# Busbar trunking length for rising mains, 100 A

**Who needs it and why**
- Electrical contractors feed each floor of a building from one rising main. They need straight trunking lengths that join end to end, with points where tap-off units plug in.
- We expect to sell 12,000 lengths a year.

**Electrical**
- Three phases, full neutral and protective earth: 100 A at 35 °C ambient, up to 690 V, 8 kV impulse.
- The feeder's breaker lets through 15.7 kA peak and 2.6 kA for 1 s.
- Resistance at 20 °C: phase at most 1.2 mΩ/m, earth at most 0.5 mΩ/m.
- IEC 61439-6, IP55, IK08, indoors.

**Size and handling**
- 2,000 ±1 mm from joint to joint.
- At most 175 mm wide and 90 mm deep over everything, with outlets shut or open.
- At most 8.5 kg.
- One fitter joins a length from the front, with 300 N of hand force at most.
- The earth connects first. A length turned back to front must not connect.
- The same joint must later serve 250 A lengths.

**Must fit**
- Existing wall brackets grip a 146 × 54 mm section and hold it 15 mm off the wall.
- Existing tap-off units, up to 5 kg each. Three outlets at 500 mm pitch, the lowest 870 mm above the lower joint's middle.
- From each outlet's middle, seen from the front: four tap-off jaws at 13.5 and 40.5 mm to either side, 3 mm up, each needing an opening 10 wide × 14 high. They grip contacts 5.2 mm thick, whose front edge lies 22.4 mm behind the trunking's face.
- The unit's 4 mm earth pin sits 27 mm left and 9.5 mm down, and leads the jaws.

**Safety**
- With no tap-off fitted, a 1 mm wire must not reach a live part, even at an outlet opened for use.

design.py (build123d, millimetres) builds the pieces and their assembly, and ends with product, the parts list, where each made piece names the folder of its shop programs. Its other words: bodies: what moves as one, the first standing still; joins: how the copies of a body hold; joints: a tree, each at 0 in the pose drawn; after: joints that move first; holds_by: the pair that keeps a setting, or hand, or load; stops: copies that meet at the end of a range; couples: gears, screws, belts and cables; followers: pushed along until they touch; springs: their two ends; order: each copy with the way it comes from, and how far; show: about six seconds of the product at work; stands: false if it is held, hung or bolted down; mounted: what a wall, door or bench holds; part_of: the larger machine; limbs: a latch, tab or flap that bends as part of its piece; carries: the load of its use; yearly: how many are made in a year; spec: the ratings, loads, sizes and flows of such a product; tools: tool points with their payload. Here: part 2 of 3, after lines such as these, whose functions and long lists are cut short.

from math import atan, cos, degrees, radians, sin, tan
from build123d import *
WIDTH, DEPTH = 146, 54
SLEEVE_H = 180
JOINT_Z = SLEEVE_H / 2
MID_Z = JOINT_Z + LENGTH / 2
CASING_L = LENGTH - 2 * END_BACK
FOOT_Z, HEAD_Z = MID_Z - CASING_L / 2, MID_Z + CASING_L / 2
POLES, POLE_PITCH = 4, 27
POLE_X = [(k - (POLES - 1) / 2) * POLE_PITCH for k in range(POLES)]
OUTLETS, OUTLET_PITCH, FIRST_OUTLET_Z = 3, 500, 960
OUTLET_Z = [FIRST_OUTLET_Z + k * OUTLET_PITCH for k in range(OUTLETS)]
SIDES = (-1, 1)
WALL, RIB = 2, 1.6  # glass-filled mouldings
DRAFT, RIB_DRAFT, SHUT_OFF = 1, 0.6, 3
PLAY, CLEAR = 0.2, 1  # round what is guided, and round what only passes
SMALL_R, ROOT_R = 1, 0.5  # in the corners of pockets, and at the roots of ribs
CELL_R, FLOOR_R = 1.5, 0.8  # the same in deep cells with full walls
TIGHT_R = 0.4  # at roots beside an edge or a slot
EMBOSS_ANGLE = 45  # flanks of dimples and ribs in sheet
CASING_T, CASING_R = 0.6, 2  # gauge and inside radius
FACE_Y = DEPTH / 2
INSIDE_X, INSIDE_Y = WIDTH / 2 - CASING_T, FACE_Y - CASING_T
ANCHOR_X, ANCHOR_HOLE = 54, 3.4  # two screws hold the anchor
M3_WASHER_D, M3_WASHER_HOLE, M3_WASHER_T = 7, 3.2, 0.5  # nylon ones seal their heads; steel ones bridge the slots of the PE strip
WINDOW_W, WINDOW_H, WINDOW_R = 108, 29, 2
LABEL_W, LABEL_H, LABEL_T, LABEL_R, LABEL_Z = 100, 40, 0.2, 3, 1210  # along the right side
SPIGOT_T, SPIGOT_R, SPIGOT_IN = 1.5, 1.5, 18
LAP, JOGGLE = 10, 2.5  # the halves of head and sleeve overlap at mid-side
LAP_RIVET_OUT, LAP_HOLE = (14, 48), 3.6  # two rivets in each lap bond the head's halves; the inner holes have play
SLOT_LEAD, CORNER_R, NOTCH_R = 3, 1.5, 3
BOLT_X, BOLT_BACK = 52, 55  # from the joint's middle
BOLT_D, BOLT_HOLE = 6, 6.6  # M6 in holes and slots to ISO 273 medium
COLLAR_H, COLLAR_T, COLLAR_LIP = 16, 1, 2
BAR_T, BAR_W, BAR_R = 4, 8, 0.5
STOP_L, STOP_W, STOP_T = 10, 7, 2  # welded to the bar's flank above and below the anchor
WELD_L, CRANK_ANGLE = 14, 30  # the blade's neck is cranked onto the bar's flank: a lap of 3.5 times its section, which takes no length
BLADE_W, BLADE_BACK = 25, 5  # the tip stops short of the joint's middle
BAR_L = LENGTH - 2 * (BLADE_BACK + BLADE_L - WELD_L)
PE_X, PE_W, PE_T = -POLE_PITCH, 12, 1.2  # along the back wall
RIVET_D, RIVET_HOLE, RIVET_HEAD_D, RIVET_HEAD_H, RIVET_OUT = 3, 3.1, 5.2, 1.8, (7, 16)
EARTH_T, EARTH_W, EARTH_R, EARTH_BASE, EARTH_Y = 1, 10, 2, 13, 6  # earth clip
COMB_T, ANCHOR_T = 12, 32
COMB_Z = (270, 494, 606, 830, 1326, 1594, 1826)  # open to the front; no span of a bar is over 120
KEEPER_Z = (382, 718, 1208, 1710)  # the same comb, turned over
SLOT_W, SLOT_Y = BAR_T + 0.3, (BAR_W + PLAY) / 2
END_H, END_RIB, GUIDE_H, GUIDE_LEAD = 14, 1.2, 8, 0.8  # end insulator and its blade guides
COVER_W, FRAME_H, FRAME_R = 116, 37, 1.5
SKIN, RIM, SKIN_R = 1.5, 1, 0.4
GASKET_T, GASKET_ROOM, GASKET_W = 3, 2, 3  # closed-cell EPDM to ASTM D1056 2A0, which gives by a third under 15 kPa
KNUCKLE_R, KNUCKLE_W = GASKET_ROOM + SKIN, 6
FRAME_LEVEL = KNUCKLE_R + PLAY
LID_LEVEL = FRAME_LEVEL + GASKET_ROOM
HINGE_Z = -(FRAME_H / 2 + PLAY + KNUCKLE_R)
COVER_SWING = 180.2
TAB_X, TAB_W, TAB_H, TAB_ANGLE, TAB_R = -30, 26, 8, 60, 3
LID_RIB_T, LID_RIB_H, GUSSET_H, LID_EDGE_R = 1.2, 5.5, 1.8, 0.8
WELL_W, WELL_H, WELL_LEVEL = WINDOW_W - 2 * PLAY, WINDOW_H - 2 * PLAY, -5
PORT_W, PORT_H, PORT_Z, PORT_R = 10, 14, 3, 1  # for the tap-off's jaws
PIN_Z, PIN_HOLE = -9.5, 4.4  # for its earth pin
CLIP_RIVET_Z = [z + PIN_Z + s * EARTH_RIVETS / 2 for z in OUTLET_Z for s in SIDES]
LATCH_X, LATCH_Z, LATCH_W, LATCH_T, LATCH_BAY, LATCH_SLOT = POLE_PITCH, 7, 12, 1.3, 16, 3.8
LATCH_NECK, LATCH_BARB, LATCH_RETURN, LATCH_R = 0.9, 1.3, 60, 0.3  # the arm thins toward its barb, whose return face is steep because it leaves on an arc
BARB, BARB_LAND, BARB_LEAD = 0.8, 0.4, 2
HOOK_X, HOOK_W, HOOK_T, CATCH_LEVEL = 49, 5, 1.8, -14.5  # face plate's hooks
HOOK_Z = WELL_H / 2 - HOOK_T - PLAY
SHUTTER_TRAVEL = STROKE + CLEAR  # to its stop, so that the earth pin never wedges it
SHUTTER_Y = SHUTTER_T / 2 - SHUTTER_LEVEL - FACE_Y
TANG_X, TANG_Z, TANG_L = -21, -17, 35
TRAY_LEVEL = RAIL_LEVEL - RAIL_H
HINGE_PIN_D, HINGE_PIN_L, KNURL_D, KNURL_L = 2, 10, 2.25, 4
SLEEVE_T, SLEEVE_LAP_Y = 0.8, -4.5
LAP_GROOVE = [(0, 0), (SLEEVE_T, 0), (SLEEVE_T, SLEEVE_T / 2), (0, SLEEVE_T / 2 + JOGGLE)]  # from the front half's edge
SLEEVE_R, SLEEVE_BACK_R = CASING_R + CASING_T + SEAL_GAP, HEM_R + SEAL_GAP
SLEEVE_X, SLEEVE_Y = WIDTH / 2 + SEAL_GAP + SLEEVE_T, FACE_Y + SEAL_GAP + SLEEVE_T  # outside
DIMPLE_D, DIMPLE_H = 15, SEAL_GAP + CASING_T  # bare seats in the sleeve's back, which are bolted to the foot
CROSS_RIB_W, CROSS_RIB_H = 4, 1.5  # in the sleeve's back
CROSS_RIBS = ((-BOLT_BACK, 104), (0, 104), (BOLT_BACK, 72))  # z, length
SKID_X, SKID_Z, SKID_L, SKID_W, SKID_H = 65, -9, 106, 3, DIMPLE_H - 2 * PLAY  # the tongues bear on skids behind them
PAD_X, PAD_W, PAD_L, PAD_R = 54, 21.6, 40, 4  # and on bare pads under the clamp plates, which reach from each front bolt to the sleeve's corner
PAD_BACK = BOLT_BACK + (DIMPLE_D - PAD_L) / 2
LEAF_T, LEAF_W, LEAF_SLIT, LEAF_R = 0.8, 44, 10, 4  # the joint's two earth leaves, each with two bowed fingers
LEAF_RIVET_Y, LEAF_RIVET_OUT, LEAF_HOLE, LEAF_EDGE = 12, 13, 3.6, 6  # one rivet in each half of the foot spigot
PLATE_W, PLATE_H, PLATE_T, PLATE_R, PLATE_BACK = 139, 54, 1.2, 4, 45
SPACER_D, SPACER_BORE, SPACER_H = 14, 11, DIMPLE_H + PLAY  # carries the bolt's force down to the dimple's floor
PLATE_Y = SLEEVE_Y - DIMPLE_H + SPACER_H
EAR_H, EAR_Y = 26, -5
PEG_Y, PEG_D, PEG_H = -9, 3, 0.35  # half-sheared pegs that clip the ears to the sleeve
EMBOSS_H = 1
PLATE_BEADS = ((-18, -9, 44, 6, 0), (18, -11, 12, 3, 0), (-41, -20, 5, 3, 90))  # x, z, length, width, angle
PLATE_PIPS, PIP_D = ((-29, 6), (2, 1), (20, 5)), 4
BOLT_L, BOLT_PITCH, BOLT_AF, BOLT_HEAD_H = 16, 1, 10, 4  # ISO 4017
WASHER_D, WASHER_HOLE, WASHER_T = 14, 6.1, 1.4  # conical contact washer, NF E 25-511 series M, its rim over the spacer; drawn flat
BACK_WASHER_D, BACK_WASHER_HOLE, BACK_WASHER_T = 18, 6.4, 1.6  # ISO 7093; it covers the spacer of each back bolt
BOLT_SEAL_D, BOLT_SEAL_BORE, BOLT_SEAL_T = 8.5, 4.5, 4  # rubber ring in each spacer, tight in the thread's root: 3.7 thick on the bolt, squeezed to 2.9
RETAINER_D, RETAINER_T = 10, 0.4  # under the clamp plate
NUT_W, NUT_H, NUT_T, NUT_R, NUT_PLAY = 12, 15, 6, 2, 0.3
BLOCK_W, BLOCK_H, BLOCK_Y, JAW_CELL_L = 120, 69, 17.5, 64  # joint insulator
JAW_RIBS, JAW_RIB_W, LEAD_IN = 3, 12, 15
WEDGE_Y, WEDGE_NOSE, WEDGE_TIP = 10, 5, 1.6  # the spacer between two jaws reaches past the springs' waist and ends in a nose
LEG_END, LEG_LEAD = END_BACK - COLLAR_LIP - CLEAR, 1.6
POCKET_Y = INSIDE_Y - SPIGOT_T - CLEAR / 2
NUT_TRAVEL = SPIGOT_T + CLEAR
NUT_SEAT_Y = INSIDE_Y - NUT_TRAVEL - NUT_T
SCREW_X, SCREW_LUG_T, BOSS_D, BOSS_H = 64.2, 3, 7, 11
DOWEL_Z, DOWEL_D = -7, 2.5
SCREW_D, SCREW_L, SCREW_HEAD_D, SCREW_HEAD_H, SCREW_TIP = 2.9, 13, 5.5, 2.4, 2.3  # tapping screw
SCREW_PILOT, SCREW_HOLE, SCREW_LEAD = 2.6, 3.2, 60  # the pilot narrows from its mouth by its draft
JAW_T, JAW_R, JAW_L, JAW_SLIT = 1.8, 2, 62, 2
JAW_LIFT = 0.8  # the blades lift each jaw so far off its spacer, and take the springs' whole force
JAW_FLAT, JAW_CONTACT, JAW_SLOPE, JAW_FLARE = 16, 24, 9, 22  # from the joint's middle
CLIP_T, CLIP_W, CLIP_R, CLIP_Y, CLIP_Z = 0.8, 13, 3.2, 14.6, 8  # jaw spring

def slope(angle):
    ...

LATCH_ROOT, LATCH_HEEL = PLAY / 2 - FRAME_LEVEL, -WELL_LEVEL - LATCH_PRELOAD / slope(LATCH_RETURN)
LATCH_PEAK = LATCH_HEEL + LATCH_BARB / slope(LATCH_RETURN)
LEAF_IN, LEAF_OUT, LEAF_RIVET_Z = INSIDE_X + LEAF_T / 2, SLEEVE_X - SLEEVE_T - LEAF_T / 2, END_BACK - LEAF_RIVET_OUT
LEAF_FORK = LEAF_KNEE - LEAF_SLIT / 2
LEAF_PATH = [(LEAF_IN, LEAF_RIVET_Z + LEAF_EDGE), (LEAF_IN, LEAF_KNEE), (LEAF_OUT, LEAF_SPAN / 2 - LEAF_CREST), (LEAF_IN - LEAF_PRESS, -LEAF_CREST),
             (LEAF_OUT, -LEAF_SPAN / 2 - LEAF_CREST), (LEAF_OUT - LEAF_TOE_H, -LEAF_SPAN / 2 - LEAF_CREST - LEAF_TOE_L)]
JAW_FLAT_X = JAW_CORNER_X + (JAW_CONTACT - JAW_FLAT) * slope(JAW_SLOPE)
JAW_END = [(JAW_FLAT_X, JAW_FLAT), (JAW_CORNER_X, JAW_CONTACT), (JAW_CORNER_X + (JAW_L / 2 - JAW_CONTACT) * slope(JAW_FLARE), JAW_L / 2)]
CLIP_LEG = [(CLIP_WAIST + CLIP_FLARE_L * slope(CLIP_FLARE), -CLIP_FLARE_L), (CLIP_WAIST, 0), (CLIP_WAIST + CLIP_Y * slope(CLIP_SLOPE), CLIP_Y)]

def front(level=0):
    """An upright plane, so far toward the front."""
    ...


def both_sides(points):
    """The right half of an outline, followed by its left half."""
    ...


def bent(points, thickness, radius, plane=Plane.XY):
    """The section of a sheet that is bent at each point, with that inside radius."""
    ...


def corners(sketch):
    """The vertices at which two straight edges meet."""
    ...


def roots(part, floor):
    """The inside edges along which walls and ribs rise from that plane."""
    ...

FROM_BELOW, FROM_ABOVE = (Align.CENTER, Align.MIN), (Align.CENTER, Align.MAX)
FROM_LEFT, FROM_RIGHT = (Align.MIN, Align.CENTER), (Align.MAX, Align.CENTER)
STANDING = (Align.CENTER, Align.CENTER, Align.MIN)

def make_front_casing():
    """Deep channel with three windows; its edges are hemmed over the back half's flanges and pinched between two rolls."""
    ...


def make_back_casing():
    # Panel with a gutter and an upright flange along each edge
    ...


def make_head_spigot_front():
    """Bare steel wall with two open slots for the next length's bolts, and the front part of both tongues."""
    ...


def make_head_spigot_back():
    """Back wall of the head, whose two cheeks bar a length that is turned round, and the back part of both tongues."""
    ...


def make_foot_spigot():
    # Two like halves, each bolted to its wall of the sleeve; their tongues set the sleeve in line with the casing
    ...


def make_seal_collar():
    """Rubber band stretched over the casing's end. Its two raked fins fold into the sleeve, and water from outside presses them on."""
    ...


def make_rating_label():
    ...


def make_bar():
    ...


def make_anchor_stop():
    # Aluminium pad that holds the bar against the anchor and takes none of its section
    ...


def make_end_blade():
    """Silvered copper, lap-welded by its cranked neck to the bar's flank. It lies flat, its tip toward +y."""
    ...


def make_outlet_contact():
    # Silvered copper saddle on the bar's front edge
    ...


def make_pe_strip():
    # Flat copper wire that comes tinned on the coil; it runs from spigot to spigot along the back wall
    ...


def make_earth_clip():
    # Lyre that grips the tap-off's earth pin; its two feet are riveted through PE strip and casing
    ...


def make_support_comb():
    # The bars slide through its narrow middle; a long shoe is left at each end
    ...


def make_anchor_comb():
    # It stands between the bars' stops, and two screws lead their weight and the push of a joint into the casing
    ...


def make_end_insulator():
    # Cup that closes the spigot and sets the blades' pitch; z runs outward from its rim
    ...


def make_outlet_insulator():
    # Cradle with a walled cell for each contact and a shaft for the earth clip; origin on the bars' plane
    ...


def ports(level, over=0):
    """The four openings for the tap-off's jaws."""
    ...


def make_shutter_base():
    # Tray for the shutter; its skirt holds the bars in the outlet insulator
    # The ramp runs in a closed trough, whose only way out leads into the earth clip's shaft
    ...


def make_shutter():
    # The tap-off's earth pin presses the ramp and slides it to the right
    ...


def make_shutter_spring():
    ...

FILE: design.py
def hooks():
    # The face plate's four hooks, which narrow toward their barbs
    root, catch, tip = -WELL_LEVEL, -CATCH_LEVEL, BARB_LAND + BARB_LEAD - CATCH_LEVEL
    with BuildPart() as part:
        with BuildSketch(Plane.YZ):
            Polygon((root, HOOK_Z), (catch, HOOK_Z - (catch - root) * slope(RIB_DRAFT)), (catch, HOOK_Z - BARB), (catch + BARB_LAND, HOOK_Z - BARB),
                    (tip, HOOK_Z + PLAY), (tip, HOOK_Z + HOOK_T - (tip - root) * slope(RIB_DRAFT)), (root, HOOK_Z + HOOK_T), align=None)
            mirror(about=Plane.XZ)
        extrude(amount=WELL_W / 2, both=True)
        with BuildSketch():
            with Locations(*[(s * HOOK_X, root) for s in SIDES]):
                Trapezoid(HOOK_W, tip - root, 90 - SHUT_OFF, align=FROM_BELOW)
        extrude(amount=WELL_H, both=True, mode=Mode.INTERSECT)
    return part.part


def make_face_plate():
    """Frame under the cover. Its well passes the window and hooks into the shutter base."""
    floor = WELL_LEVEL + SKIN
    with BuildPart() as plate:
        with BuildSketch(front(FRAME_LEVEL)):
            RectangleRounded(COVER_W, FRAME_H, FRAME_R)
        extrude(amount=PLAY - FRAME_LEVEL, taper=DRAFT)  # the rim stands clear of the casing, so that the hooks can be pressed past their catches
        with BuildSketch(front()):  # room for the window gasket
            RectangleRounded(COVER_W - 2 * RIM, FRAME_H - 2 * RIM, FRAME_R - RIM)
        extrude(amount=GASKET_ROOM, mode=Mode.SUBTRACT)
        with BuildSketch(front(GASKET_ROOM)):
            RectangleRounded(WELL_W, WELL_H, WINDOW_R)
        extrude(amount=WELL_LEVEL - GASKET_ROOM, taper=DRAFT)
        with BuildSketch(front(floor)):
            RectangleRounded(WELL_W - 2 * SKIN, WELL_H - 2 * SKIN, SMALL_R)
        extrude(amount=FRAME_LEVEL - floor, taper=-DRAFT, mode=Mode.SUBTRACT)
        fillet(roots(plate, front(floor)) + roots(plate, -front(GASKET_ROOM)), SKIN_R)
        extrude(ports(WELL_LEVEL), SKIN, mode=Mode.SUBTRACT)
        with BuildSketch(front(WELL_LEVEL)):  # earth hole, latch slots, and a window over each barb
            with Locations((PE_X, PIN_Z)):
                Circle(PIN_HOLE / 2)
            with Locations(*[(s * LATCH_X, LATCH_Z) for s in SIDES]):
                RectangleRounded(LATCH_W + CLEAR, LATCH_SLOT, SKIN_R, align=FROM_BELOW)
            with GridLocations(2 * HOOK_X, 2 * HOOK_Z - WALL, 2, 2):
                Rectangle(HOOK_W, WALL)
        extrude(amount=SKIN + SKIN_R, mode=Mode.SUBTRACT)
        add(hooks())
        for s in SIDES:  # hinge lugs
            with BuildSketch(Plane.YZ.offset(s * (COVER_W / 2 - FRAME_R))):
                with Locations((-FRAME_LEVEL, HINGE_Z)):
                    Circle(KNUCKLE_R)
                    Rectangle(KNUCKLE_R, KNUCKLE_R + 2 * PLAY, align=Align.MIN)
                    Circle(HINGE_PIN_D / 2, mode=Mode.SUBTRACT)
            extrude(amount=-s * (KNUCKLE_W - FRAME_R))
    return plate.part


def latches():
    # The cover's two arms; each barb slopes both ways, so that a pull on the tab frees it
    under, tip = LATCH_Z - LATCH_BARB, LATCH_PEAK + BARB_LAND + BARB_LEAD
    length = tip + LID_LEVEL
    with BuildPart() as part:
        with BuildSketch(Plane.YZ) as profile:
            Polygon((-LID_LEVEL, under - PLAY), (-FRAME_LEVEL, under), (-FRAME_LEVEL, LATCH_Z), (LATCH_HEEL, LATCH_Z), (LATCH_PEAK, under),
                    (LATCH_PEAK + BARB_LAND, under), (tip, LATCH_Z), (tip, LATCH_Z + LATCH_NECK - (tip - LATCH_HEEL) * slope(RIB_DRAFT)),
                    (LATCH_HEEL, LATCH_Z + LATCH_NECK), (LATCH_ROOT, LATCH_Z + LATCH_T), (-LID_LEVEL, LATCH_Z + LATCH_T + GASKET_ROOM * slope(DRAFT)), align=None)
            fillet(profile.vertices().filter_by_position(Axis.X, LATCH_PEAK - PLAY, tip - PLAY), LATCH_R)
            fillet(profile.vertices().group_by(Axis.X)[1].sort_by(Axis.Y)[-1], ROOT_R)
        extrude(amount=COVER_W / 2, both=True)
        with BuildSketch():
            with Locations(*[(s * LATCH_X, -LID_LEVEL) for s in SIDES]):
                Trapezoid(LATCH_W, length, 90 - RIB_DRAFT, align=FROM_BELOW)
        extrude(amount=FRAME_H, mode=Mode.INTERSECT)
    return part.part


def make_outlet_cover():
    """Hinged at its lower edge, with a finger tab at the top; two latches hold it on its gasket."""
    outside, knuckle_x = LID_LEVEL + SKIN, COVER_W / 2 - KNUCKLE_W - PLAY
    rib_w, rib_h = WELL_W - 2 * SKIN - CLEAR, WELL_H - 2 * SKIN - CLEAR
    with BuildPart() as cover:
        with BuildSketch(front(FRAME_LEVEL)) as outline:
            RectangleRounded(COVER_W, FRAME_H, FRAME_R)
            with Locations((TAB_X, FRAME_H / 2)):
                Trapezoid(TAB_W, TAB_H, TAB_ANGLE, align=FROM_BELOW)
            fillet(outline.vertices().group_by(Axis.Y)[-1], TAB_R)
            fillet(corners(outline), FRAME_R)
        extrude(amount=outside - FRAME_LEVEL)
        fillet(cover.edges().group_by(Axis.Y)[0], LID_EDGE_R)
        with BuildSketch(front(FRAME_LEVEL)) as hollows:  # gasket groove and finger hollow
            RectangleRounded(COVER_W - 2 * RIM, FRAME_H - 2 * RIM, FRAME_R - RIM)
            with Locations((TAB_X, FRAME_H / 2)):
                Trapezoid(TAB_W - 2 * RIM, TAB_H - RIM, TAB_ANGLE, align=FROM_BELOW)
            fillet(hollows.vertices().group_by(Axis.Y)[-1], TAB_R - RIM)
            fillet(corners(hollows), FRAME_R - RIM)
        extrude(amount=GASKET_ROOM, mode=Mode.SUBTRACT)
        with BuildSketch(front(LID_LEVEL)) as ribs:  # a rib inside the gasket, and cross ribs that spread each latch's pull
            Rectangle(rib_w, rib_h)
            Rectangle(rib_w - 2 * LID_RIB_T, rib_h - 2 * LID_RIB_T, mode=Mode.SUBTRACT)
            with GridLocations(2 * LATCH_X, 0, 2, 1):
                Rectangle(LATCH_BAY + 2 * LID_RIB_T, rib_h)
                with Locations((0, -LID_RIB_T)):
                    Rectangle(LATCH_BAY, rib_h, mode=Mode.SUBTRACT)
            fillet(ribs.vertices(), SKIN_R + PLAY)
        extrude(amount=-LID_RIB_H, taper=RIB_DRAFT)
        with BuildSketch(front(LID_LEVEL)):  # gussets behind the latches
            with Locations(*[(s * LATCH_X + end * LATCH_W / 3, LATCH_Z + LATCH_T / 2) for s in SIDES for end in SIDES]):
                Rectangle(LID_RIB_T, (rib_h - LID_RIB_T - LATCH_T) / 2 - LATCH_Z, align=FROM_BELOW)
        extrude(amount=-GUSSET_H)
        fillet(roots(cover, -front(LID_LEVEL)), SKIN_R)
        with BuildSketch(Plane.YZ):  # rolled lower edge
            with Locations((-FRAME_LEVEL, HINGE_Z)):
                Circle(KNUCKLE_R)
                Rectangle(KNUCKLE_R, KNUCKLE_R + PLAY + RIM, align=(Align.MAX, Align.MIN))
                Rectangle(FRAME_LEVEL, 2 * FRAME_LEVEL, align=FROM_LEFT, mode=Mode.SUBTRACT)
        extrude(amount=knuckle_x, both=True)
        with BuildSketch(Plane.YZ):  # cored from behind
            with Locations((-FRAME_LEVEL, HINGE_Z)):
                Circle(GASKET_ROOM)
                Rectangle(GASKET_ROOM, KNUCKLE_R + PLAY + RIM + SKIN_R, align=(Align.MAX, Align.MIN))
        extrude(amount=knuckle_x - RIM, both=True, mode=Mode.SUBTRACT)
        for s in SIDES:  # knuckles; a punch drives the pins right through them when a cover is changed
            with BuildSketch(Plane.YZ.offset(s * knuckle_x)):
                with Locations((-FRAME_LEVEL, HINGE_Z)):
                    Circle(KNUCKLE_R)
                    Rectangle(KNUCKLE_R, KNUCKLE_R, align=(Align.MAX, Align.MIN))
            extrude(amount=-s * (KNUCKLE_W + RIM))
            with BuildSketch(Plane.YZ.offset(s * knuckle_x)):
                with Locations((-FRAME_LEVEL, HINGE_Z)):
                    Circle((HINGE_PIN_D + PLAY) / 2)
            extrude(amount=-s * (KNUCKLE_W + RIM), mode=Mode.SUBTRACT)
        add(latches())
    return cover.part


def make_outlet_gasket():
    # One lies under the face plate and one in the cover's groove
    # Drawn as cut, before it is squeezed
    with BuildPart() as gasket:
        with BuildSketch():
            RectangleRounded(WINDOW_W + 2 * GASKET_W, WINDOW_H + 2 * GASKET_W, WINDOW_R)
            RectangleRounded(WINDOW_W, WINDOW_H, WINDOW_R, mode=Mode.SUBTRACT)
        extrude(amount=GASKET_T)
    return gasket.part


# ======== Jointing block; origins at the joint's middle

def make_sleeve_front():
    x, y = SLEEVE_X - SLEEVE_T / 2, SLEEVE_Y - SLEEVE_T / 2
    with BuildPart() as sleeve:
        extrude(bent(both_sides([(x, LAP / 2), (x, -y)]), SLEEVE_T, SLEEVE_R), SLEEVE_H / 2, both=True)
        for level, mode in ((SLEEVE_Y - SLEEVE_T, Mode.ADD), (SLEEVE_Y, Mode.SUBTRACT)):
            with BuildSketch(front(level)):
                with GridLocations(2 * PAD_X, 2 * PAD_BACK, 2, 2):  # pads for the bolts and the tongues of both lengths
                    RectangleRounded(PAD_W + 2 * DIMPLE_H, PAD_L + 2 * DIMPLE_H, PAD_R + DIMPLE_H)
            extrude(amount=-DIMPLE_H, taper=EMBOSS_ANGLE, mode=mode)
        with BuildSketch(front()):
            with GridLocations(2 * BOLT_X, 2 * BOLT_BACK, 2, 2):
                Circle(BOLT_HOLE / 2)
        extrude(amount=DEPTH, mode=Mode.SUBTRACT)
        for s in SIDES:  # half-sheared pits for the clamp plates' pegs
            for level, mode in ((SLEEVE_X - SLEEVE_T, Mode.ADD), (SLEEVE_X, Mode.SUBTRACT)):
                with BuildSketch(Plane.YZ.offset(s * level)):
                    with Locations(*[(PEG_Y, end * PLATE_BACK) for end in SIDES]):
                        Circle(PEG_D / 2 + PLAY)
                extrude(amount=-s * PEG_H, mode=mode)
    return sleeve.part


def make_sleeve_back():
    x, y, seam = SLEEVE_X - SLEEVE_T / 2, SLEEVE_Y - SLEEVE_T / 2, (LAP + SLEEVE_T) / 2
    with BuildPart() as sleeve:
        extrude(bent(both_sides([(x, LAP), (x, y)]), SLEEVE_T, SLEEVE_BACK_R), SLEEVE_H / 2, both=True)
        for s in SIDES:  # joggled over the front half, so that the inside is flush for the collars
            lap = [(s * x, LAP), (s * x, seam + JOGGLE), (s * (x + SLEEVE_T), seam), (s * (x + SLEEVE_T), SLEEVE_LAP_Y)]
            extrude(bent(lap, SLEEVE_T, SLEEVE_T), SLEEVE_H / 2, both=True)
        for level, mode in ((SLEEVE_Y, Mode.ADD), (SLEEVE_Y - SLEEVE_T, Mode.SUBTRACT)):
            with BuildSketch(front(-level)):  # ribs that keep the wall flat on the collars
                for z, length in CROSS_RIBS:
                    with Locations((0, z)):
                        SlotOverall(length + 2 * CROSS_RIB_H, CROSS_RIB_W + 2 * CROSS_RIB_H)
            extrude(amount=-CROSS_RIB_H, taper=EMBOSS_ANGLE, mode=mode)
        for level, mode in ((SLEEVE_Y - SLEEVE_T, Mode.ADD), (SLEEVE_Y, Mode.SUBTRACT)):
            with BuildSketch(front(-level)):  # skids behind the tongues
                with Locations(*[(s * SKID_X, SKID_Z) for s in SIDES]):
                    SlotOverall(SKID_L + 2 * SKID_H, SKID_W + 2 * SKID_H, 90)
            extrude(amount=SKID_H, taper=EMBOSS_ANGLE, mode=mode)
            with BuildSketch(front(-level)):  # dimples for the two bolts that tie the back to the foot
                with Locations(*[(s * BOLT_X, BOLT_BACK) for s in SIDES]):
                    Circle(DIMPLE_D / 2 + DIMPLE_H)
            extrude(amount=DIMPLE_H, taper=EMBOSS_ANGLE, mode=mode)
        with BuildSketch(front()):
            with Locations(*[(s * BOLT_X, BOLT_BACK) for s in SIDES]):
                Circle(BOLT_HOLE / 2)
        extrude(amount=-DEPTH, mode=Mode.SUBTRACT)
    return sleeve.part


def make_earth_leaf():
    # Riveted across both halves of the foot spigot. Its bows stand on the sleeve's side and press on both halves of the next length's tongue
    with BuildPart() as leaf:
        extrude(bent(LEAF_PATH, LEAF_T, LEAF_R, front()), LEAF_W / 2, both=True)
        with BuildSketch(Plane.YZ):
            with Locations((0, LEAF_FORK - SLEEVE_H / 2)):
                SlotOverall(SLEEVE_H, LEAF_SLIT, 90)
            with Locations(*[(s * LEAF_RIVET_Y, LEAF_RIVET_Z) for s in SIDES]):
                Circle(LEAF_HOLE / 2)
        extrude(amount=WIDTH, mode=Mode.SUBTRACT)
        ends = [e for e in leaf.edges() if abs(e.length - LEAF_T) < 0.01 and not LEAF_PATH[-1][1] + CLEAR < e.center().Z < LEAF_PATH[0][1] - CLEAR]
        fillet(ends, CORNER_R)
    return leaf.part


def make_lap_sealer():
    # Rubber wedge, bedded flush in adhesive in the groove inside each lap of the sleeve, so that no water runs past the collars' fins
    with BuildPart() as sealer:
        with BuildSketch():
            Polygon(*LAP_GROOVE, align=None)
        extrude(amount=SLEEVE_H / 2, both=True)
    return sealer.part


def make_upper_clamp_plate():
    """Yoke that spreads the bolts' load; its ears clip round the sleeve. Origin at the plate's mid-height."""
    x, y = SLEEVE_X + PLATE_T / 2, PLATE_Y + PLATE_T / 2
    with BuildPart() as plate:
        extrude(bent(both_sides([(x, EAR_Y), (x, -y)]), PLATE_T, SLEEVE_R + SLEEVE_T), EAR_H / 2, both=True)
        fillet(plate.edges().filter_by(Axis.X).group_by(Axis.Y)[-1], CORNER_R)
        with BuildSketch(front(PLATE_Y)):
            RectangleRounded(PLATE_W, PLATE_H, PLATE_R)
        extrude(amount=PLATE_T)
        for level, mode in ((PLATE_Y + PLATE_T, Mode.ADD), (PLATE_Y, Mode.SUBTRACT)):
            with BuildSketch(front(level)):
                for bead_x, bead_z, length, width, angle in PLATE_BEADS:
                    with Locations((bead_x, bead_z)):
                        SlotOverall(length + 2 * EMBOSS_H, width + 2 * EMBOSS_H, angle)
                with Locations(*PLATE_PIPS):
                    Circle(PIP_D / 2 + EMBOSS_H)
            extrude(amount=EMBOSS_H, taper=EMBOSS_ANGLE, mode=mode)
        with BuildSketch(front()):
            with Locations(*[(s * BOLT_X, BOLT_BACK - PLATE_BACK) for s in SIDES]):
                Circle(BOLT_HOLE / 2)
        extrude(amount=DEPTH, mode=Mode.SUBTRACT)
        for s in SIDES:
            for level, mode in ((SLEEVE_X, Mode.ADD), (SLEEVE_X + PLATE_T, Mode.SUBTRACT)):
                with BuildSketch(Plane.YZ.offset(s * level)):
                    with Locations((PEG_Y, 0)):
                        Circle(PEG_D / 2)
                extrude(amount=-s * PEG_H, mode=mode)
    return plate.part


def make_lower_clamp_plate():
    with BuildPart() as plate:
        add(make_upper_clamp_plate())
        mirror(about=Plane.XY, mode=Mode.REPLACE)
    return plate.part


def make_joint_insulator():
    # One of two like halves: four cells for the jaws, and four legs with pockets for the nuts
    floor, edge = BLOCK_Y - WALL, BLADE_W / 2 + PLAY
    leg_w, hollow_l = BLOCK_W - 2 * BOLT_X, LEG_END - JAW_CELL_L / 2 - 2 * WALL
    with BuildPart() as half:
        with BuildSketch(front()):
            with GridLocations(2 * BOLT_X, 0, 2, 1):
                RectangleRounded(leg_w, 2 * LEG_END, WALL + SMALL_R)
        extrude(amount=POCKET_Y, taper=RIB_DRAFT)
        with BuildSketch(Plane.YZ):  # lead-ins for the spigots' edges
            Polygon((-POCKET_Y, LEG_END - LEG_LEAD), (LEG_LEAD - POCKET_Y, LEG_END), (-POCKET_Y, LEG_END), align=None)
            mirror(about=Plane.XZ)
        extrude(amount=BLOCK_W, both=True, mode=Mode.SUBTRACT)
        with BuildSketch(front(BLOCK_Y)):
            Rectangle(WIDTH, 2 * (BOLT_BACK - WALL) - NUT_H)
        extrude(amount=POCKET_Y - BLOCK_Y, taper=-DRAFT, mode=Mode.SUBTRACT)
        with BuildSketch(front()):
            Rectangle(2 * BOLT_X, BLOCK_H)
        extrude(amount=BLOCK_Y, taper=SHUT_OFF)
        fillet(half.edges(Select.LAST).filter_by(lambda e: abs(e.center().Z) < BLOCK_H / 2 and -BLOCK_Y + WALL < e.center().Y < -WALL), TIGHT_R)
        with BuildSketch(front()):  # side lugs: a boss and a dowel on the left, their holes on the right
            with Locations(*[(s * (SCREW_X - SMALL_R), DOWEL_Z / 2) for s in SIDES]):
                RectangleRounded(BOSS_D + 2 * SMALL_R, BOSS_D + CLEAR - DOWEL_Z, SMALL_R)
        extrude(amount=SCREW_LUG_T)
        with BuildSketch(front(SCREW_LUG_T)):
            with Locations((-SCREW_X, 0)):
                Circle((BOSS_D - CLEAR) / 2)
                Rectangle(SCREW_X - (BLOCK_W - WALL) / 2, RIB, align=FROM_LEFT)
        extrude(amount=BOSS_H - SCREW_LUG_T, taper=DRAFT)
        fillet(roots(half, front(SCREW_LUG_T)), TIGHT_R)
        with BuildSketch(front(BLOCK_Y)):  # fins that centre it in the sleeve
            with GridLocations(2 * POLE_PITCH, 0, 2, 1):
                SlotOverall(JAW_CELL_L, RIB, 90)
        extrude(amount=SLEEVE_Y - SLEEVE_T - PLAY - BLOCK_Y, taper=RIB_DRAFT)
        with BuildSketch(front()) as cells:
            Rectangle(BLOCK_W - 2 * WALL, JAW_CELL_L)
            with GridLocations(POLE_PITCH, 0, POLES - 1, 1):
                Rectangle(RIB, JAW_CELL_L, mode=Mode.SUBTRACT)
            with GridLocations(2 * BOLT_X, JAW_CELL_L + 2 * WALL + hollow_l, 2, 2):
                Rectangle(leg_w - 2 * WALL, hollow_l)
            fillet(cells.vertices(), CELL_R)
        extrude(amount=floor, taper=RIB_DRAFT, mode=Mode.SUBTRACT)
        with BuildSketch(front(floor)):  # ribs that carry the jaws' edges and place the springs
            with GridLocations(POLE_PITCH, 2 * CLIP_Z, POLES, JAW_RIBS):
                SlotOverall(JAW_RIB_W, RIB)
        extrude(amount=edge - floor)
        fillet(roots(half, -front(floor)) + roots(half, front(BLOCK_Y)), FLOOR_R)
        for x in POLE_X[POLES // 2:]:  # spacers that keep empty jaws apart: each half is loaded with two poles, and closing spreads nothing
            with BuildSketch(front(edge)):
                with Locations((x, 0)):
                    Rectangle(2 * (JAW_FLAT_X - JAW_LIFT) - JAW_T, RIB)
            stem = extrude(amount=WEDGE_NOSE - WEDGE_Y - edge, taper=RIB_DRAFT)
            with BuildSketch(front(-WEDGE_Y), mode=Mode.PRIVATE) as nose:
                with Locations((x, 0)):
                    Rectangle(WEDGE_TIP, RIB - 2 * (edge + WEDGE_Y) * slope(RIB_DRAFT))
            loft([stem.faces().sort_by(Axis.Y)[-1], nose.sketch.face()], ruled=True)
        for s in SIDES:  # blade slots with lead-ins, so long that the tongues bear before a blade's edge does
            with BuildSketch(Plane.XY.offset(s * (JAW_CELL_L / 2 - PLAY))) as slots:
                with GridLocations(POLE_PITCH, 0, POLES, 1):
                    Polygon(*both_sides([(SLOT_W / 2, -BLADE_W / 2 - CLEAR), (SLOT_W / 2 + PLAY, CLEAR)]), align=None)
                fillet(slots.vertices(), ROOT_R)
            extrude(amount=s * ((BLOCK_H - JAW_CELL_L) / 2 + 2 * PLAY), taper=-LEAD_IN, mode=Mode.SUBTRACT)
        with BuildSketch(front(NUT_SEAT_Y)):  # nut pockets
            with GridLocations(2 * BOLT_X, 2 * BOLT_BACK, 2, 2):
                RectangleRounded(NUT_W + 2 * NUT_PLAY, NUT_H + 2 * NUT_PLAY, CELL_R)
        extrude(amount=POCKET_Y - NUT_SEAT_Y, taper=-RIB_DRAFT, mode=Mode.SUBTRACT)
        fillet(half.edges(Select.LAST).group_by(Axis.Y)[-1], ROOT_R)
        with BuildSketch(front(floor)):
            with GridLocations(2 * BOLT_X, 2 * BOLT_BACK, 2, 2):
                Circle(BOLT_HOLE / 2 + PLAY)
        extrude(amount=NUT_SEAT_Y - floor, mode=Mode.SUBTRACT)
        with BuildSketch(front()):
            with Locations((-SCREW_X, DOWEL_Z)):
                Circle(DOWEL_D / 2)
        extrude(amount=-WALL, taper=3 * DRAFT)
        with BuildSketch(front()):
            for place, hole in (((-SCREW_X, 0), SCREW_PILOT), ((SCREW_X, 0), SCREW_HOLE), ((SCREW_X, DOWEL_Z), DOWEL_D + PLAY)):
                with Locations(place):
                    Circle(hole / 2)
        extrude(amount=BOSS_H, taper=RIB_DRAFT, mode=Mode.SUBTRACT)
    return half.part


def make_joint_jaw():
    # Bridges two blades on one flank; they slide under two greased fingers at each end as the bars grow
    with BuildPart() as jaw:
        extrude(bent([*[(x, -z) for x, z in reversed(JAW_END)], *JAW_END], JAW_T, JAW_R, front()), BLADE_W / 2, both=True)
        with BuildSketch(Plane.YZ):
            with GridLocations(0, JAW_L, 1, 2):
                SlotOverall(JAW_L - 2 * (JAW_FLAT + JAW_R), JAW_SLIT, 90)
        extrude(amount=POLE_PITCH, mode=Mode.SUBTRACT)
    return jaw.part


def make_jaw_spring():
    # U-shaped clip over a pair of jaws
    # Clips and jaws are drawn as they sit with both blades in
    with BuildPart() as spring:
        extrude(bent(both_sides(CLIP_LEG), CLIP_T, CLIP_R), CLIP_W / 2, both=True)
    return spring.part


def make_clamp_nut():
    with BuildPart() as nut:
        with BuildSketch():
            RectangleRounded(NUT_W, NUT_H, NUT_R)
        extrude(amount=NUT_T)
        Hole(BOLT_D / 2)
    return nut.part


def make_bolt_spacer():
    # Ring round the bolt's seal, so that the bolt clamps solid steel
    with BuildPart() as spacer:
        Cylinder(SPACER_D / 2, SPACER_H, align=STANDING)
        Hole(SPACER_BORE / 2)
    return spacer.part


# ======== Standard parts

def make_joint_bolt():
    with BuildPart() as bolt:
        with BuildSketch():
            RegularPolygon(BOLT_AF / 2, 6, major_radius=False)
        extrude(amount=BOLT_HEAD_H)
        Cone(BOLT_AF / 2 - PLAY + BOLT_HEAD_H * slope(60), BOLT_AF / 2 - PLAY, BOLT_HEAD_H, align=STANDING, mode=Mode.INTERSECT)
        with Locations((0, 0, -BOLT_L)):
            Cylinder(BOLT_D / 2, BOLT_L, align=STANDING)
        chamfer(bolt.edges().group_by(Axis.Z)[0], 0.6 * BOLT_PITCH)
    return bolt.part


def make_washer():
    with BuildPart() as washer:
        Cylinder(WASHER_D / 2, WASHER_T, align=STANDING)
        fillet(washer.edges().group_by(Axis.Z)[-1], 0.2 * WASHER_T)
        Hole(WASHER_HOLE / 2)
    return washer.part


def make_back_washer():
    with BuildPart() as washer:
        Cylinder(BACK_WASHER_D / 2, BACK_WASHER_T, align=STANDING)
        fillet(washer.edges().group_by(Axis.Z)[-1], 0.2 * BACK_WASHER_T)
        Hole(BACK_WASHER_HOLE / 2)
    return washer.part


def make_bolt_seal():
    # Drawn as sold, before it is stretched and squeezed
    with BuildPart() as seal:
        Cylinder(BOLT_SEAL_D / 2, BOLT_SEAL_T)
        Hole(BOLT_SEAL_BORE / 2)
    return seal.part


def make_bolt_retainer():
    with BuildPart() as retainer:
        Cylinder(RETAINER_D / 2, RETAINER_T, align=STANDING)
        Hole(BOLT_D / 2)
    return retainer.part


def m3_washer():
    with BuildPart() as washer:
        Cylinder(M3_WASHER_D / 2, M3_WASHER_T, align=STANDING)
        Hole(M3_WASHER_HOLE / 2)
    return washer.part


def make_anchor_washer():
    return m3_washer()


def make_earth_washer():
    return m3_washer()

def rivet_as_set(grip):
    dome = (RIVET_HEAD_D ** 2 / 4 + RIVET_HEAD_H ** 2) / (2 * RIVET_HEAD_H)
    with BuildPart() as rivet:
        with BuildSketch(Plane.XZ):
            with BuildLine():
                RadiusArc((0, RIVET_HEAD_H), (RIVET_HEAD_D / 2, 0), dome)
                Polyline((RIVET_HEAD_D / 2, 0), (RIVET_D / 2, 0), (RIVET_D / 2, -grip), (RIVET_HEAD_D / 2, -grip))
                RadiusArc((RIVET_HEAD_D / 2, -grip), (0, -grip - RIVET_HEAD_H), dome)
                Line((0, -grip - RIVET_HEAD_H), (0, RIVET_HEAD_H))
            make_face()
        revolve(axis=Axis.Z)
    return rivet.part


def make_earth_rivet():
    return rivet_as_set(SPIGOT_T + PE_T + M3_WASHER_T)


def make_leaf_rivet():
    return rivet_as_set(SPIGOT_T + LEAF_T)


def make_lap_rivet():
    return rivet_as_set(2 * SPIGOT_T)


def make_clip_rivet():
    return rivet_as_set(EARTH_T + PE_T + CASING_T)


def make_insulator_screw():
    with BuildPart() as screw:
        Cylinder(SCREW_HEAD_D / 2, SCREW_HEAD_H, align=STANDING)
        fillet(screw.edges().group_by(Axis.Z)[-1], SCREW_HEAD_H / 2)
        with Locations((0, 0, -SCREW_L)):
            Cone(SCREW_D / 10, SCREW_D / 2, SCREW_TIP, align=STANDING)
        with Locations((0, 0, SCREW_TIP - SCREW_L)):
            Cylinder(SCREW_D / 2, SCREW_L - SCREW_TIP, align=STANDING)
        with BuildSketch(Plane.XY.offset(SCREW_HEAD_H)):
            for angle in (0, 90):
                Rectangle(SCREW_D, SCREW_D / 4, angle)
        extrude(amount=-SCREW_HEAD_H / 2, mode=Mode.SUBTRACT)
    return screw.part


def make_hinge_pin():
    # Its knurl bites into the face plate's lug, and is drawn plain
    with BuildPart() as pin:
        with Locations((0, 0, -HINGE_PIN_L / 2)):
            Cylinder(HINGE_PIN_D / 2, HINGE_PIN_L)
        chamfer(pin.edges().filter_by(GeomType.CIRCLE), PLAY)
    return pin.part


# ======== Assembly

FORWARD, BACKWARD, UPSIDE_DOWN, ABOUT_FACE = Rot(90, 0, 0), Rot(-90, 0, 0), Rot(180, 0, 0), Rot(0, 0, 180)
WASHER_Y, PE_END_Y = -(PLATE_Y + PLATE_T), INSIDE_Y - SPIGOT_T - PE_T
EARTH_RIVET_Z = [MID_Z + s * (CASING_L / 2 + z) for s in SIDES for z in RIVET_OUT]
BOLTS = [(s * BOLT_X, JOINT_Z + end * BOLT_BACK) for end in (1, -1) for s in SIDES]  # the upper pair is tight, the lower backed off
BACK_BOLTS = BOLTS[:2]  # tightened at the works; with the upper pair they lead a bending moment into both walls of the sleeve
BOLT_SEATS = [*[Pos(x, -PLATE_Y, z) * FORWARD for x, z in BOLTS], *[Pos(x, PLATE_Y, z) * BACKWARD for x, z in BACK_BOLTS]]  # on each spacer, looking outward
WASHER_SEATS = [seat * Pos(0, 0, PLATE_T if k < len(BOLTS) else BACK_WASHER_T) for k, seat in enumerate(BOLT_SEATS)]

if __name__ == "__main__":
    foot_spigot, seal_collar, end_insulator, support_comb = make_foot_spigot(), make_seal_collar(), make_end_insulator(), make_support_comb()
    bar, end_blade, outlet_contact = make_bar(), make_end_blade(), make_outlet_contact()
    earth_clip, earth_rivet, clip_rivet = make_earth_clip(), make_earth_rivet(), make_clip_rivet()
    outlet_insulator, shutter_base, shutter, shutter_spring = make_outlet_insulator(), make_shutter_base(), make_shutter(), make_shutter_spring()
    face_plate, outlet_cover, outlet_gasket, hinge_pin = make_face_plate(), make_outlet_cover(), make_outlet_gasket(), make_hinge_pin()
    joint_insulator, joint_jaw, jaw_spring, insulator_screw = make_joint_insulator(), make_joint_jaw(), make_jaw_spring(), make_insulator_screw()
    clamp_nut, joint_bolt, washer, bolt_seal, bolt_retainer = make_clamp_nut(), make_joint_bolt(), make_washer(), make_bolt_seal(), make_bolt_retainer()
    bolt_spacer, anchor_washer, lap_sealer, lap_rivet = make_bolt_spacer(), make_anchor_washer(), make_lap_sealer(), make_lap_rivet()
    anchor_stop, earth_washer, earth_leaf, leaf_rivet = make_anchor_stop(), make_earth_washer(), make_earth_leaf(), make_leaf_rivet()
    back_washer = make_back_washer()
    assembly = Compound(children=[
        Pos(0, 0, FOOT_Z) * make_back_casing(),  # Back casing-1
        Pos(0, 0, FOOT_Z) * make_front_casing(),  # Front casing-1
        Pos(0, 0, HEAD_Z) * make_head_spigot_back(),  # Head spigot back-1
        Pos(0, 0, HEAD_Z) * make_head_spigot_front(),  # Head spigot front-1
        *[Pos(s * INSIDE_X, 0, HEAD_Z + z) * Rot(0, s * 90, 0) * lap_rivet for s in SIDES for z in LAP_RIVET_OUT],  # Lap rivet
        Pos(0, 0, FOOT_Z) * foot_spigot,  # Foot spigot-1
        Pos(0, 0, FOOT_Z) * ABOUT_FACE * foot_spigot,  # Foot spigot-2
        Pos(0, 0, FOOT_Z) * Rot(0, 180, 0) * seal_collar,  # Seal collar-1
        Pos(0, 0, HEAD_Z) * seal_collar,  # Seal collar-2
        Pos(WIDTH / 2, 0, LABEL_Z) * Rot(0, 90, 0) * make_rating_label(),  # Rating label-1
        *[Pos(x, 0, MID_Z) * bar for x in POLE_X],  # Bar
        *[Pos(x, 0, MID_Z + s * (BAR_L / 2 - WELD_L)) * Rot(s * 90, 90, 0) * end_blade for s in SIDES for x in POLE_X],  # End blade
        *[Pos(x, 0, z + PORT_Z) * outlet_contact for z in OUTLET_Z for x in POLE_X],  # Outlet contact
        *[Pos(x + BAR_T / 2, 0, MID_Z + s * ((ANCHOR_T + STOP_L) / 2 + PLAY)) * Rot(0, 90, 0) * anchor_stop for s in SIDES for x in POLE_X],  # Anchor stop
        Pos(PE_X, 0, MID_Z) * make_pe_strip(),  # PE strip-1
        *[Pos(PE_X, 0, z + PIN_Z) * earth_clip for z in OUTLET_Z],  # Earth clip
        *[Pos(PE_X, PE_END_Y, z) * FORWARD * earth_washer for z in EARTH_RIVET_Z],  # Earth washer
        *[Pos(PE_X, PE_END_Y - M3_WASHER_T, z) * FORWARD * earth_rivet for z in EARTH_RIVET_Z],  # Earth rivet
        *[Pos(0, 0, JOINT_Z) * Rot(0, 0, 90 - s * 90) * earth_leaf for s in SIDES],  # Earth leaf
        *[Pos(s * (INSIDE_X + LEAF_T), half * LEAF_RIVET_Y, JOINT_Z + LEAF_RIVET_Z) * Rot(0, s * 90, 0) * leaf_rivet for s in SIDES for half in SIDES],  # Leaf rivet
        *[Pos(PE_X, INSIDE_Y - PE_T - EARTH_T, z) * FORWARD * clip_rivet for z in CLIP_RIVET_Z],  # Clip rivet
        *[Pos(0, 0, z) * support_comb for z in COMB_Z],  # Support comb
        *[Pos(0, 0, z) * UPSIDE_DOWN * support_comb for z in KEEPER_Z],  # Support comb
        Pos(0, 0, MID_Z) * make_anchor_comb(),  # Anchor comb-1
        Pos(0, 0, FOOT_Z - COLLAR_LIP + END_H) * Rot(0, 180, 0) * end_insulator,  # End insulator-1
        Pos(0, 0, HEAD_Z + COLLAR_LIP - END_H) * end_insulator,  # End insulator-2
        *[Pos(0, 0, z) * outlet_insulator for z in OUTLET_Z],  # Outlet insulator
        *[Pos(0, -FACE_Y, z) * shutter_base for z in OUTLET_Z],  # Shutter base
        *[Pos(0, -FACE_Y, z) * shutter for z in OUTLET_Z],  # Shutter
        *[Pos(TANG_X, SHUTTER_Y, z + TANG_Z) * Rot(0, 90, 0) * shutter_spring for z in OUTLET_Z],  # Shutter spring
        *[Pos(0, -FACE_Y, z) * face_plate for z in OUTLET_Z],  # Face plate
        *[Pos(0, -FACE_Y, z) * outlet_cover for z in OUTLET_Z],  # Outlet cover
        *[Pos(0, -FACE_Y - level, z) * FORWARD * outlet_gasket for level in (0, LID_LEVEL - GASKET_T) for z in OUTLET_Z],  # Outlet gasket
        *[Pos(s * (COVER_W / 2 - FRAME_R), -FACE_Y - FRAME_LEVEL, z + HINGE_Z) * Rot(0, s * 90, 0) * hinge_pin for z in OUTLET_Z for s in SIDES],  # Hinge pin
        Pos(0, 0, JOINT_Z) * make_sleeve_front(),  # Sleeve front-1
        Pos(0, 0, JOINT_Z) * make_sleeve_back(),  # Sleeve back-1
        *[Pos(s * (SLEEVE_X - SLEEVE_T), LAP / 2, JOINT_Z) * Rot(0, 90 - s * 90, 0) * lap_sealer for s in SIDES],  # Lap sealer
        Pos(0, 0, JOINT_Z + PLATE_BACK) * make_upper_clamp_plate(),  # Upper clamp plate-1
        Pos(0, 0, JOINT_Z - PLATE_BACK) * make_lower_clamp_plate(),  # Lower clamp plate-1
        Pos(0, 0, JOINT_Z) * ABOUT_FACE * joint_insulator,  # Joint insulator-1
        Pos(0, 0, JOINT_Z) * joint_insulator,  # Joint insulator-2
        *[Pos(s * SCREW_X, -s * SCREW_LUG_T, JOINT_Z) * Rot(s * 90, 0, 0) * insulator_screw for s in SIDES],  # Insulator screw
        *[Pos(s * ANCHOR_X, FACE_Y + M3_WASHER_T, MID_Z) * BACKWARD * insulator_screw for s in SIDES],  # Insulator screw
        *[Pos(s * ANCHOR_X, FACE_Y, MID_Z) * BACKWARD * anchor_washer for s in SIDES],  # Anchor washer
        *[Pos(x, 0, JOINT_Z) * Rot(0, 0, turn) * joint_jaw for turn in (0, 180) for x in POLE_X],  # Joint jaw
        *[Pos(x, 0, JOINT_Z + s * CLIP_Z) * Rot(0, 0, 180 if x > 0 else 0) * jaw_spring for s in SIDES for x in POLE_X],  # Jaw spring
        *[Pos(x, NUT_T + SPIGOT_T - INSIDE_Y, z) * FORWARD * clamp_nut for x, z in BOLTS[:2]],  # Clamp nut
        *[Pos(x, -NUT_SEAT_Y, z) * FORWARD * clamp_nut for x, z in BOLTS[2:]],  # Clamp nut
        *[Pos(x, INSIDE_Y - SPIGOT_T - NUT_T, z) * BACKWARD * clamp_nut for x, z in BACK_BOLTS],  # Clamp nut
        *[seat * Pos(0, 0, -SPACER_H) * bolt_spacer for seat in BOLT_SEATS],  # Bolt spacer
        *[seat * Pos(0, 0, -(SPACER_H + RETAINER_T) / 2) * bolt_seal for seat in BOLT_SEATS],  # Bolt seal
        *[seat * Pos(0, 0, -RETAINER_T) * bolt_retainer for seat in BOLT_SEATS],  # Bolt retainer
        *[seat * back_washer for seat in BOLT_SEATS[len(BOLTS):]],  # Back washer
        *[seat * washer for seat in WASHER_SEATS],  # Washer
        *[seat * Pos(0, 0, WASHER_T) * joint_bolt for seat in WASHER_SEATS],  # Joint bolt
    ])


def copies(piece, last, first=1):
    return [f"{piece}-{k}" for k in range(first, last + 1)]


def made(piece, material, finish, **words):
    return {piece: {"folder": piece.lower().replace(" ", "_"), "material": material, "finish": finish, **words}}


def put(names, way=None, travel=DEPTH):
    names = [names] if isinstance(names, str) else names
    return {"put": names, "from": way, "travel": travel} if way else {"put": names}


STEEL, POLYESTER, COPPER = "galvanised steel DX51D", "PBT-GF30 V0", "copper ETP"
WHITE, WHITE_PLASTIC, ZINC, GREY = "#f1ece1 paint", "#f1ece1 plastic", "zinc steel", "dark grey plastic"  # RAL 9001
FRONT, BACK, LEFT, RIGHT, ABOVE, BELOW = [0, -1, 0], [0, 1, 0], [-1, 0, 0], [1, 0, 0], [0, 0, 1], [0, 0, -1]
EACH_OUTLET, EACH_POLE = list(enumerate(OUTLET_Z, 1)), range(1, POLES + 1)
LOWER_BOLTS, LATCHES = [("left", 3), ("right", 4)], [("left", -LATCH_X), ("right", LATCH_X)]

# Circuit: 690 V, 100 A, three phases and neutral. Each pole runs from the length below through Joint jaw, End blade and Bar to its three
# Outlet contacts and the upper End blade. Earth makes first: from both tongues of the length below through the two Earth leaves, which are riveted
# to both Foot spigots, into PE strip and both halves of the casing, and on to the head spigots, which are riveted to each other. The bolts add a second
# path through the sleeve; none depends on the seams. The strip is riveted to both back spigots, and to the casing at each Earth clip.
# The fuse or breaker is the feeder's, and each tap-off has its own. There are no wires, and nothing is driven.
product = {
    "name": "Busbar trunking riser length, 100 A, 2 m, three outlets",
    "yearly": 12000,
    "pieces": {
        **made("Front casing", STEEL, WHITE, set=True),
        **made("Back casing", STEEL, WHITE),
        **made("Head spigot front", STEEL, ZINC),
        **made("Head spigot back", STEEL, ZINC),
        **made("Foot spigot", STEEL, ZINC),
        **made("Seal collar", "rubber EPDM", "black rubber"),
        **made("Rating label", "polyester film", "light grey plastic"),
        **made("Bar", "aluminium 6101-T6", "aluminium"),
        **made("End blade", COPPER, "silver"),
        **made("Anchor stop", "aluminium 1350", "aluminium"),
        **made("Outlet contact", COPPER, "silver"),
        **made("PE strip", COPPER, "tin"),  # tinned by the wire mill
        **made("Earth clip", "phosphor bronze", "tin"),
        **made("Earth leaf", "phosphor bronze", "tin", flexible=True),
        **made("Support comb", POLYESTER, GREY),
        **made("Anchor comb", POLYESTER, "red plastic"),
        **made("End insulator", POLYESTER, GREY),
        **made("Outlet insulator", POLYESTER, GREY),
        **made("Shutter base", POLYESTER, GREY),
        **made("Shutter", "PA6 V0", "red plastic"),
        **made("Shutter spring", "stainless steel 304", "stainless steel"),
        **made("Face plate", "PC V0", WHITE_PLASTIC),
        **made("Outlet cover", "PC V0", WHITE_PLASTIC),
        **made("Outlet gasket", "foam", "black foam"),  # closed-cell EPDM with an adhesive back
        **made("Sleeve front", STEEL, WHITE),
        **made("Sleeve back", STEEL, WHITE),
        **made("Lap sealer", "rubber EPDM", "black rubber"),
        **made("Upper clamp plate", STEEL, ZINC),
        **made("Lower clamp plate", STEEL, ZINC),
        **made("Joint insulator", POLYESTER, GREY),
        **made("Joint jaw", COPPER, "silver"),
        **made("Jaw spring", "stainless spring steel 301", "stainless steel", flexible=True),
        **made("Clamp nut", "mild steel S235", ZINC, threads=[{"male": False, "d": BOLT_D, "pitch": BOLT_PITCH, "from": [0, 0, 0], "to": [0, 0, NUT_T]}]),
        **made("Bolt spacer", "sintered steel", ZINC),
        "Joint bolt": {"bought": f"ISO4017 M{BOLT_D}x{BOLT_L}", "finish": ZINC},
        "Washer": {"bought": "conical spring washer NF E 25-511 M M6, 14 x 1.4, zinc flake", "material": "spring steel", "finish": ZINC, "grams": 1.4},
        "Back washer": {"bought": f"large or penny washer ISO7093 M{BOLT_D}, {BACK_WASHER_D} x {BACK_WASHER_T}, zinc steel", "material": "mild steel", "finish": ZINC, "grams": 2.8},
        "Bolt seal": {"bought": f"sealing ring, EPDM 50 Shore A, {BOLT_SEAL_BORE} x {BOLT_SEAL_D} x {BOLT_SEAL_T}", "material": "rubber EPDM", "finish": "black rubber", "grams": 0.19},
        "Bolt retainer": {"bought": f"push-on captive washer for M6, {RETAINER_D} x {RETAINER_T}", "material": "PA6", "finish": "white plastic", "grams": 0.02},
        "Earth rivet": {"bought": f"RIVET {RIVET_D}x{SPIGOT_T + PE_T + M3_WASHER_T:g}"},
        "Earth washer": {"bought": "ISO7089 M3"},
        "Leaf rivet": {"bought": f"RIVET {RIVET_D}x{SPIGOT_T + LEAF_T:g}"},
        "Lap rivet": {"bought": f"RIVET {RIVET_D}x{2 * SPIGOT_T:g}"},
        "Clip rivet": {"bought": f"RIVET {RIVET_D}x{EARTH_T + PE_T + CASING_T:g}"},
        "Insulator screw": {"bought": f"TAPPING {SCREW_D}x{SCREW_L}"},
        "Anchor washer": {"bought": "NYLON M3"},
        "Hinge pin": {"bought": f"knurled pin {HINGE_PIN_D} x {HINGE_PIN_L}, stainless, knurl {KNURL_D} x {KNURL_L}", "material": "stainless steel 303",
                      "finish": "stainless steel", "grams": 0.25},
    },
    "bodies": {
        "trunking": ["Back casing-1"],
        **{f"cover {k}": [f"Outlet cover-{k}", f"Outlet gasket-{OUTLETS + k}"] for k, z in EACH_OUTLET},
        **{f"shutter {k}": [f"Shutter-{k}"] for k, z in EACH_OUTLET},
        **{f"{side} bolt": [f"Joint bolt-{k}", f"Bolt retainer-{k}"] for side, k in LOWER_BOLTS},
        **{f"{side} nut": [f"Clamp nut-{k}"] for side, k in LOWER_BOLTS},
    },
    "joins": [
        ["Front casing-1", "Back casing-1", "glue"],  # two standing hems, pinched shut on a bead of hem-flange adhesive that also seals them
        ["Head spigot back-1", "Back casing-1", "weld"], ["Foot spigot-1", "Back casing-1", "weld"],  # spot welds
        ["Head spigot front-1", "Front casing-1", "weld"], ["Foot spigot-2", "Front casing-1", "weld"],
        ["Sleeve back-1", "Sleeve front-1", "weld"],  # roller seam welds, on a mandrel that sets the depth
        *[[sealer, half, "glue"] for sealer in copies("Lap sealer", 2) for half in ("Sleeve front-1", "Sleeve back-1")],
        *[[collar, half, "glue"] for collar in copies("Seal collar", 2) for half in ("Front casing-1", "Back casing-1")],
        ["Rating label-1", "Front casing-1", "glue"],
        *[[blade, f"Bar-{k % POLES + 1}", "weld"] for k, blade in enumerate(copies("End blade", 2 * POLES))],  # ultrasonic lap welds, in a jig that sets the pole's length
        *[[saddle, f"Bar-{k % POLES + 1}", "weld"] for k, saddle in enumerate(copies("Outlet contact", OUTLETS * POLES))],  # likewise
        *[[stop, f"Bar-{k % POLES + 1}", "weld"] for k, stop in enumerate(copies("Anchor stop", 2 * POLES))],  # likewise
        *[[f"Face plate-{k}", f"Shutter base-{k}", "snap"] for k, z in EACH_OUTLET],
        *[[f"Outlet gasket-{k}", f"Face plate-{k}", "glue"] for k, z in EACH_OUTLET],
        *[[f"Outlet gasket-{OUTLETS + k}", f"Outlet cover-{k}", "glue"] for k, z in EACH_OUTLET],
        *[[pin, f"Face plate-{k // 2 + 1}", "press"] for k, pin in enumerate(copies("Hinge pin", 2 * OUTLETS))],  # by the knurl
        ["Upper clamp plate-1", "Sleeve front-1", "snap"], ["Lower clamp plate-1", "Sleeve front-1", "snap"],  # until the bolts are tight
        # The retainers' teeth spring into the bolts' threads
        *[[retainer, bolt, "press"] for retainer, bolt in zip(copies("Bolt retainer", len(BOLT_SEATS)), copies("Joint bolt", len(BOLT_SEATS)))],
    ],
    "joints": [
        *[{"name": f"cover {k}", "type": "hinge", "on": "trunking", "moves": f"cover {k}", "at": [0, -FACE_Y - FRAME_LEVEL, z + HINGE_Z], "axis": RIGHT,
           "range": [0, COVER_SWING], "holds_by": [f"left latch {k}", f"Face plate-{k}"]} for k, z in EACH_OUTLET],
        *[{"name": f"shutter {k}", "type": "slide", "on": "trunking", "moves": f"shutter {k}", "at": [0, SHUTTER_Y, z], "axis": RIGHT,
           "range": [0, SHUTTER_TRAVEL], "after": {f"cover {k}": COVER_SWING}} for k, z in EACH_OUTLET],
        # On the next length's spigot the lower bolts are tight after one turn. The upper four turn alike, but are tightened at the works and left fixed
        *[{"name": f"{side} bolt", "type": "hinge", "on": "trunking", "moves": f"{side} bolt", "at": [BOLTS[k - 1][0], WASHER_Y, BOLTS[k - 1][1]], "axis": BACK,
           "range": [0, 360 * NUT_TRAVEL / BOLT_PITCH]} for side, k in LOWER_BOLTS],
        *[{"name": f"{side} nut", "type": "slide", "on": "trunking", "moves": f"{side} nut", "at": [BOLTS[k - 1][0], -NUT_SEAT_Y, BOLTS[k - 1][1]], "axis": FRONT,
           "range": [0, NUT_TRAVEL]} for side, k in LOWER_BOLTS],
    ],
    "couples": [{"follows": f"{side} nut", "drive": f"{side} bolt", "ratio": BOLT_PITCH / 360, "between": [f"Clamp nut-{k}", f"Joint bolt-{k}"]} for side, k in LOWER_BOLTS],
    "limbs": [{"name": f"{side} latch {k}", "of": f"Outlet cover-{k}", "at": [x, LATCH_ROOT - FACE_Y, z + LATCH_Z + LATCH_T / 2], "axis": RIGHT, "range": [0, 8],
               "box": [[x - (LATCH_W + CLEAR) / 2, LATCH_ROOT, LATCH_Z - WALL], [x + (LATCH_W + CLEAR) / 2, -TRAY_LEVEL, LATCH_Z + WALL]]}
              for k, z in EACH_OUTLET for side, x in LATCHES],
    "followers": [{"joint": f"{side} latch {k}", "between": [f"{side} latch {k}", f"Face plate-{k}"], "toward": -1} for k, z in EACH_OUTLET for side, x in LATCHES],
    "stops": [
        *[{"joint": f"cover {k}", "at": at, "between": [f"Outlet cover-{k}", other]}
          for k, z in EACH_OUTLET for at, other in ((0, f"Face plate-{k}"), (COVER_SWING, "Front casing-1"))],
        *[{"joint": f"shutter {k}", "at": at, "between": [f"Shutter-{k}", f"Shutter base-{k}"]} for k, z in EACH_OUTLET for at in (0, SHUTTER_TRAVEL)],
        *[{"joint": f"{side} nut", "at": at, "between": [f"Clamp nut-{k}", other]}
          for side, k in LOWER_BOLTS for at, other in ((0, "Joint insulator-2"), (NUT_TRAVEL, "Sleeve front-1"))],
    ],
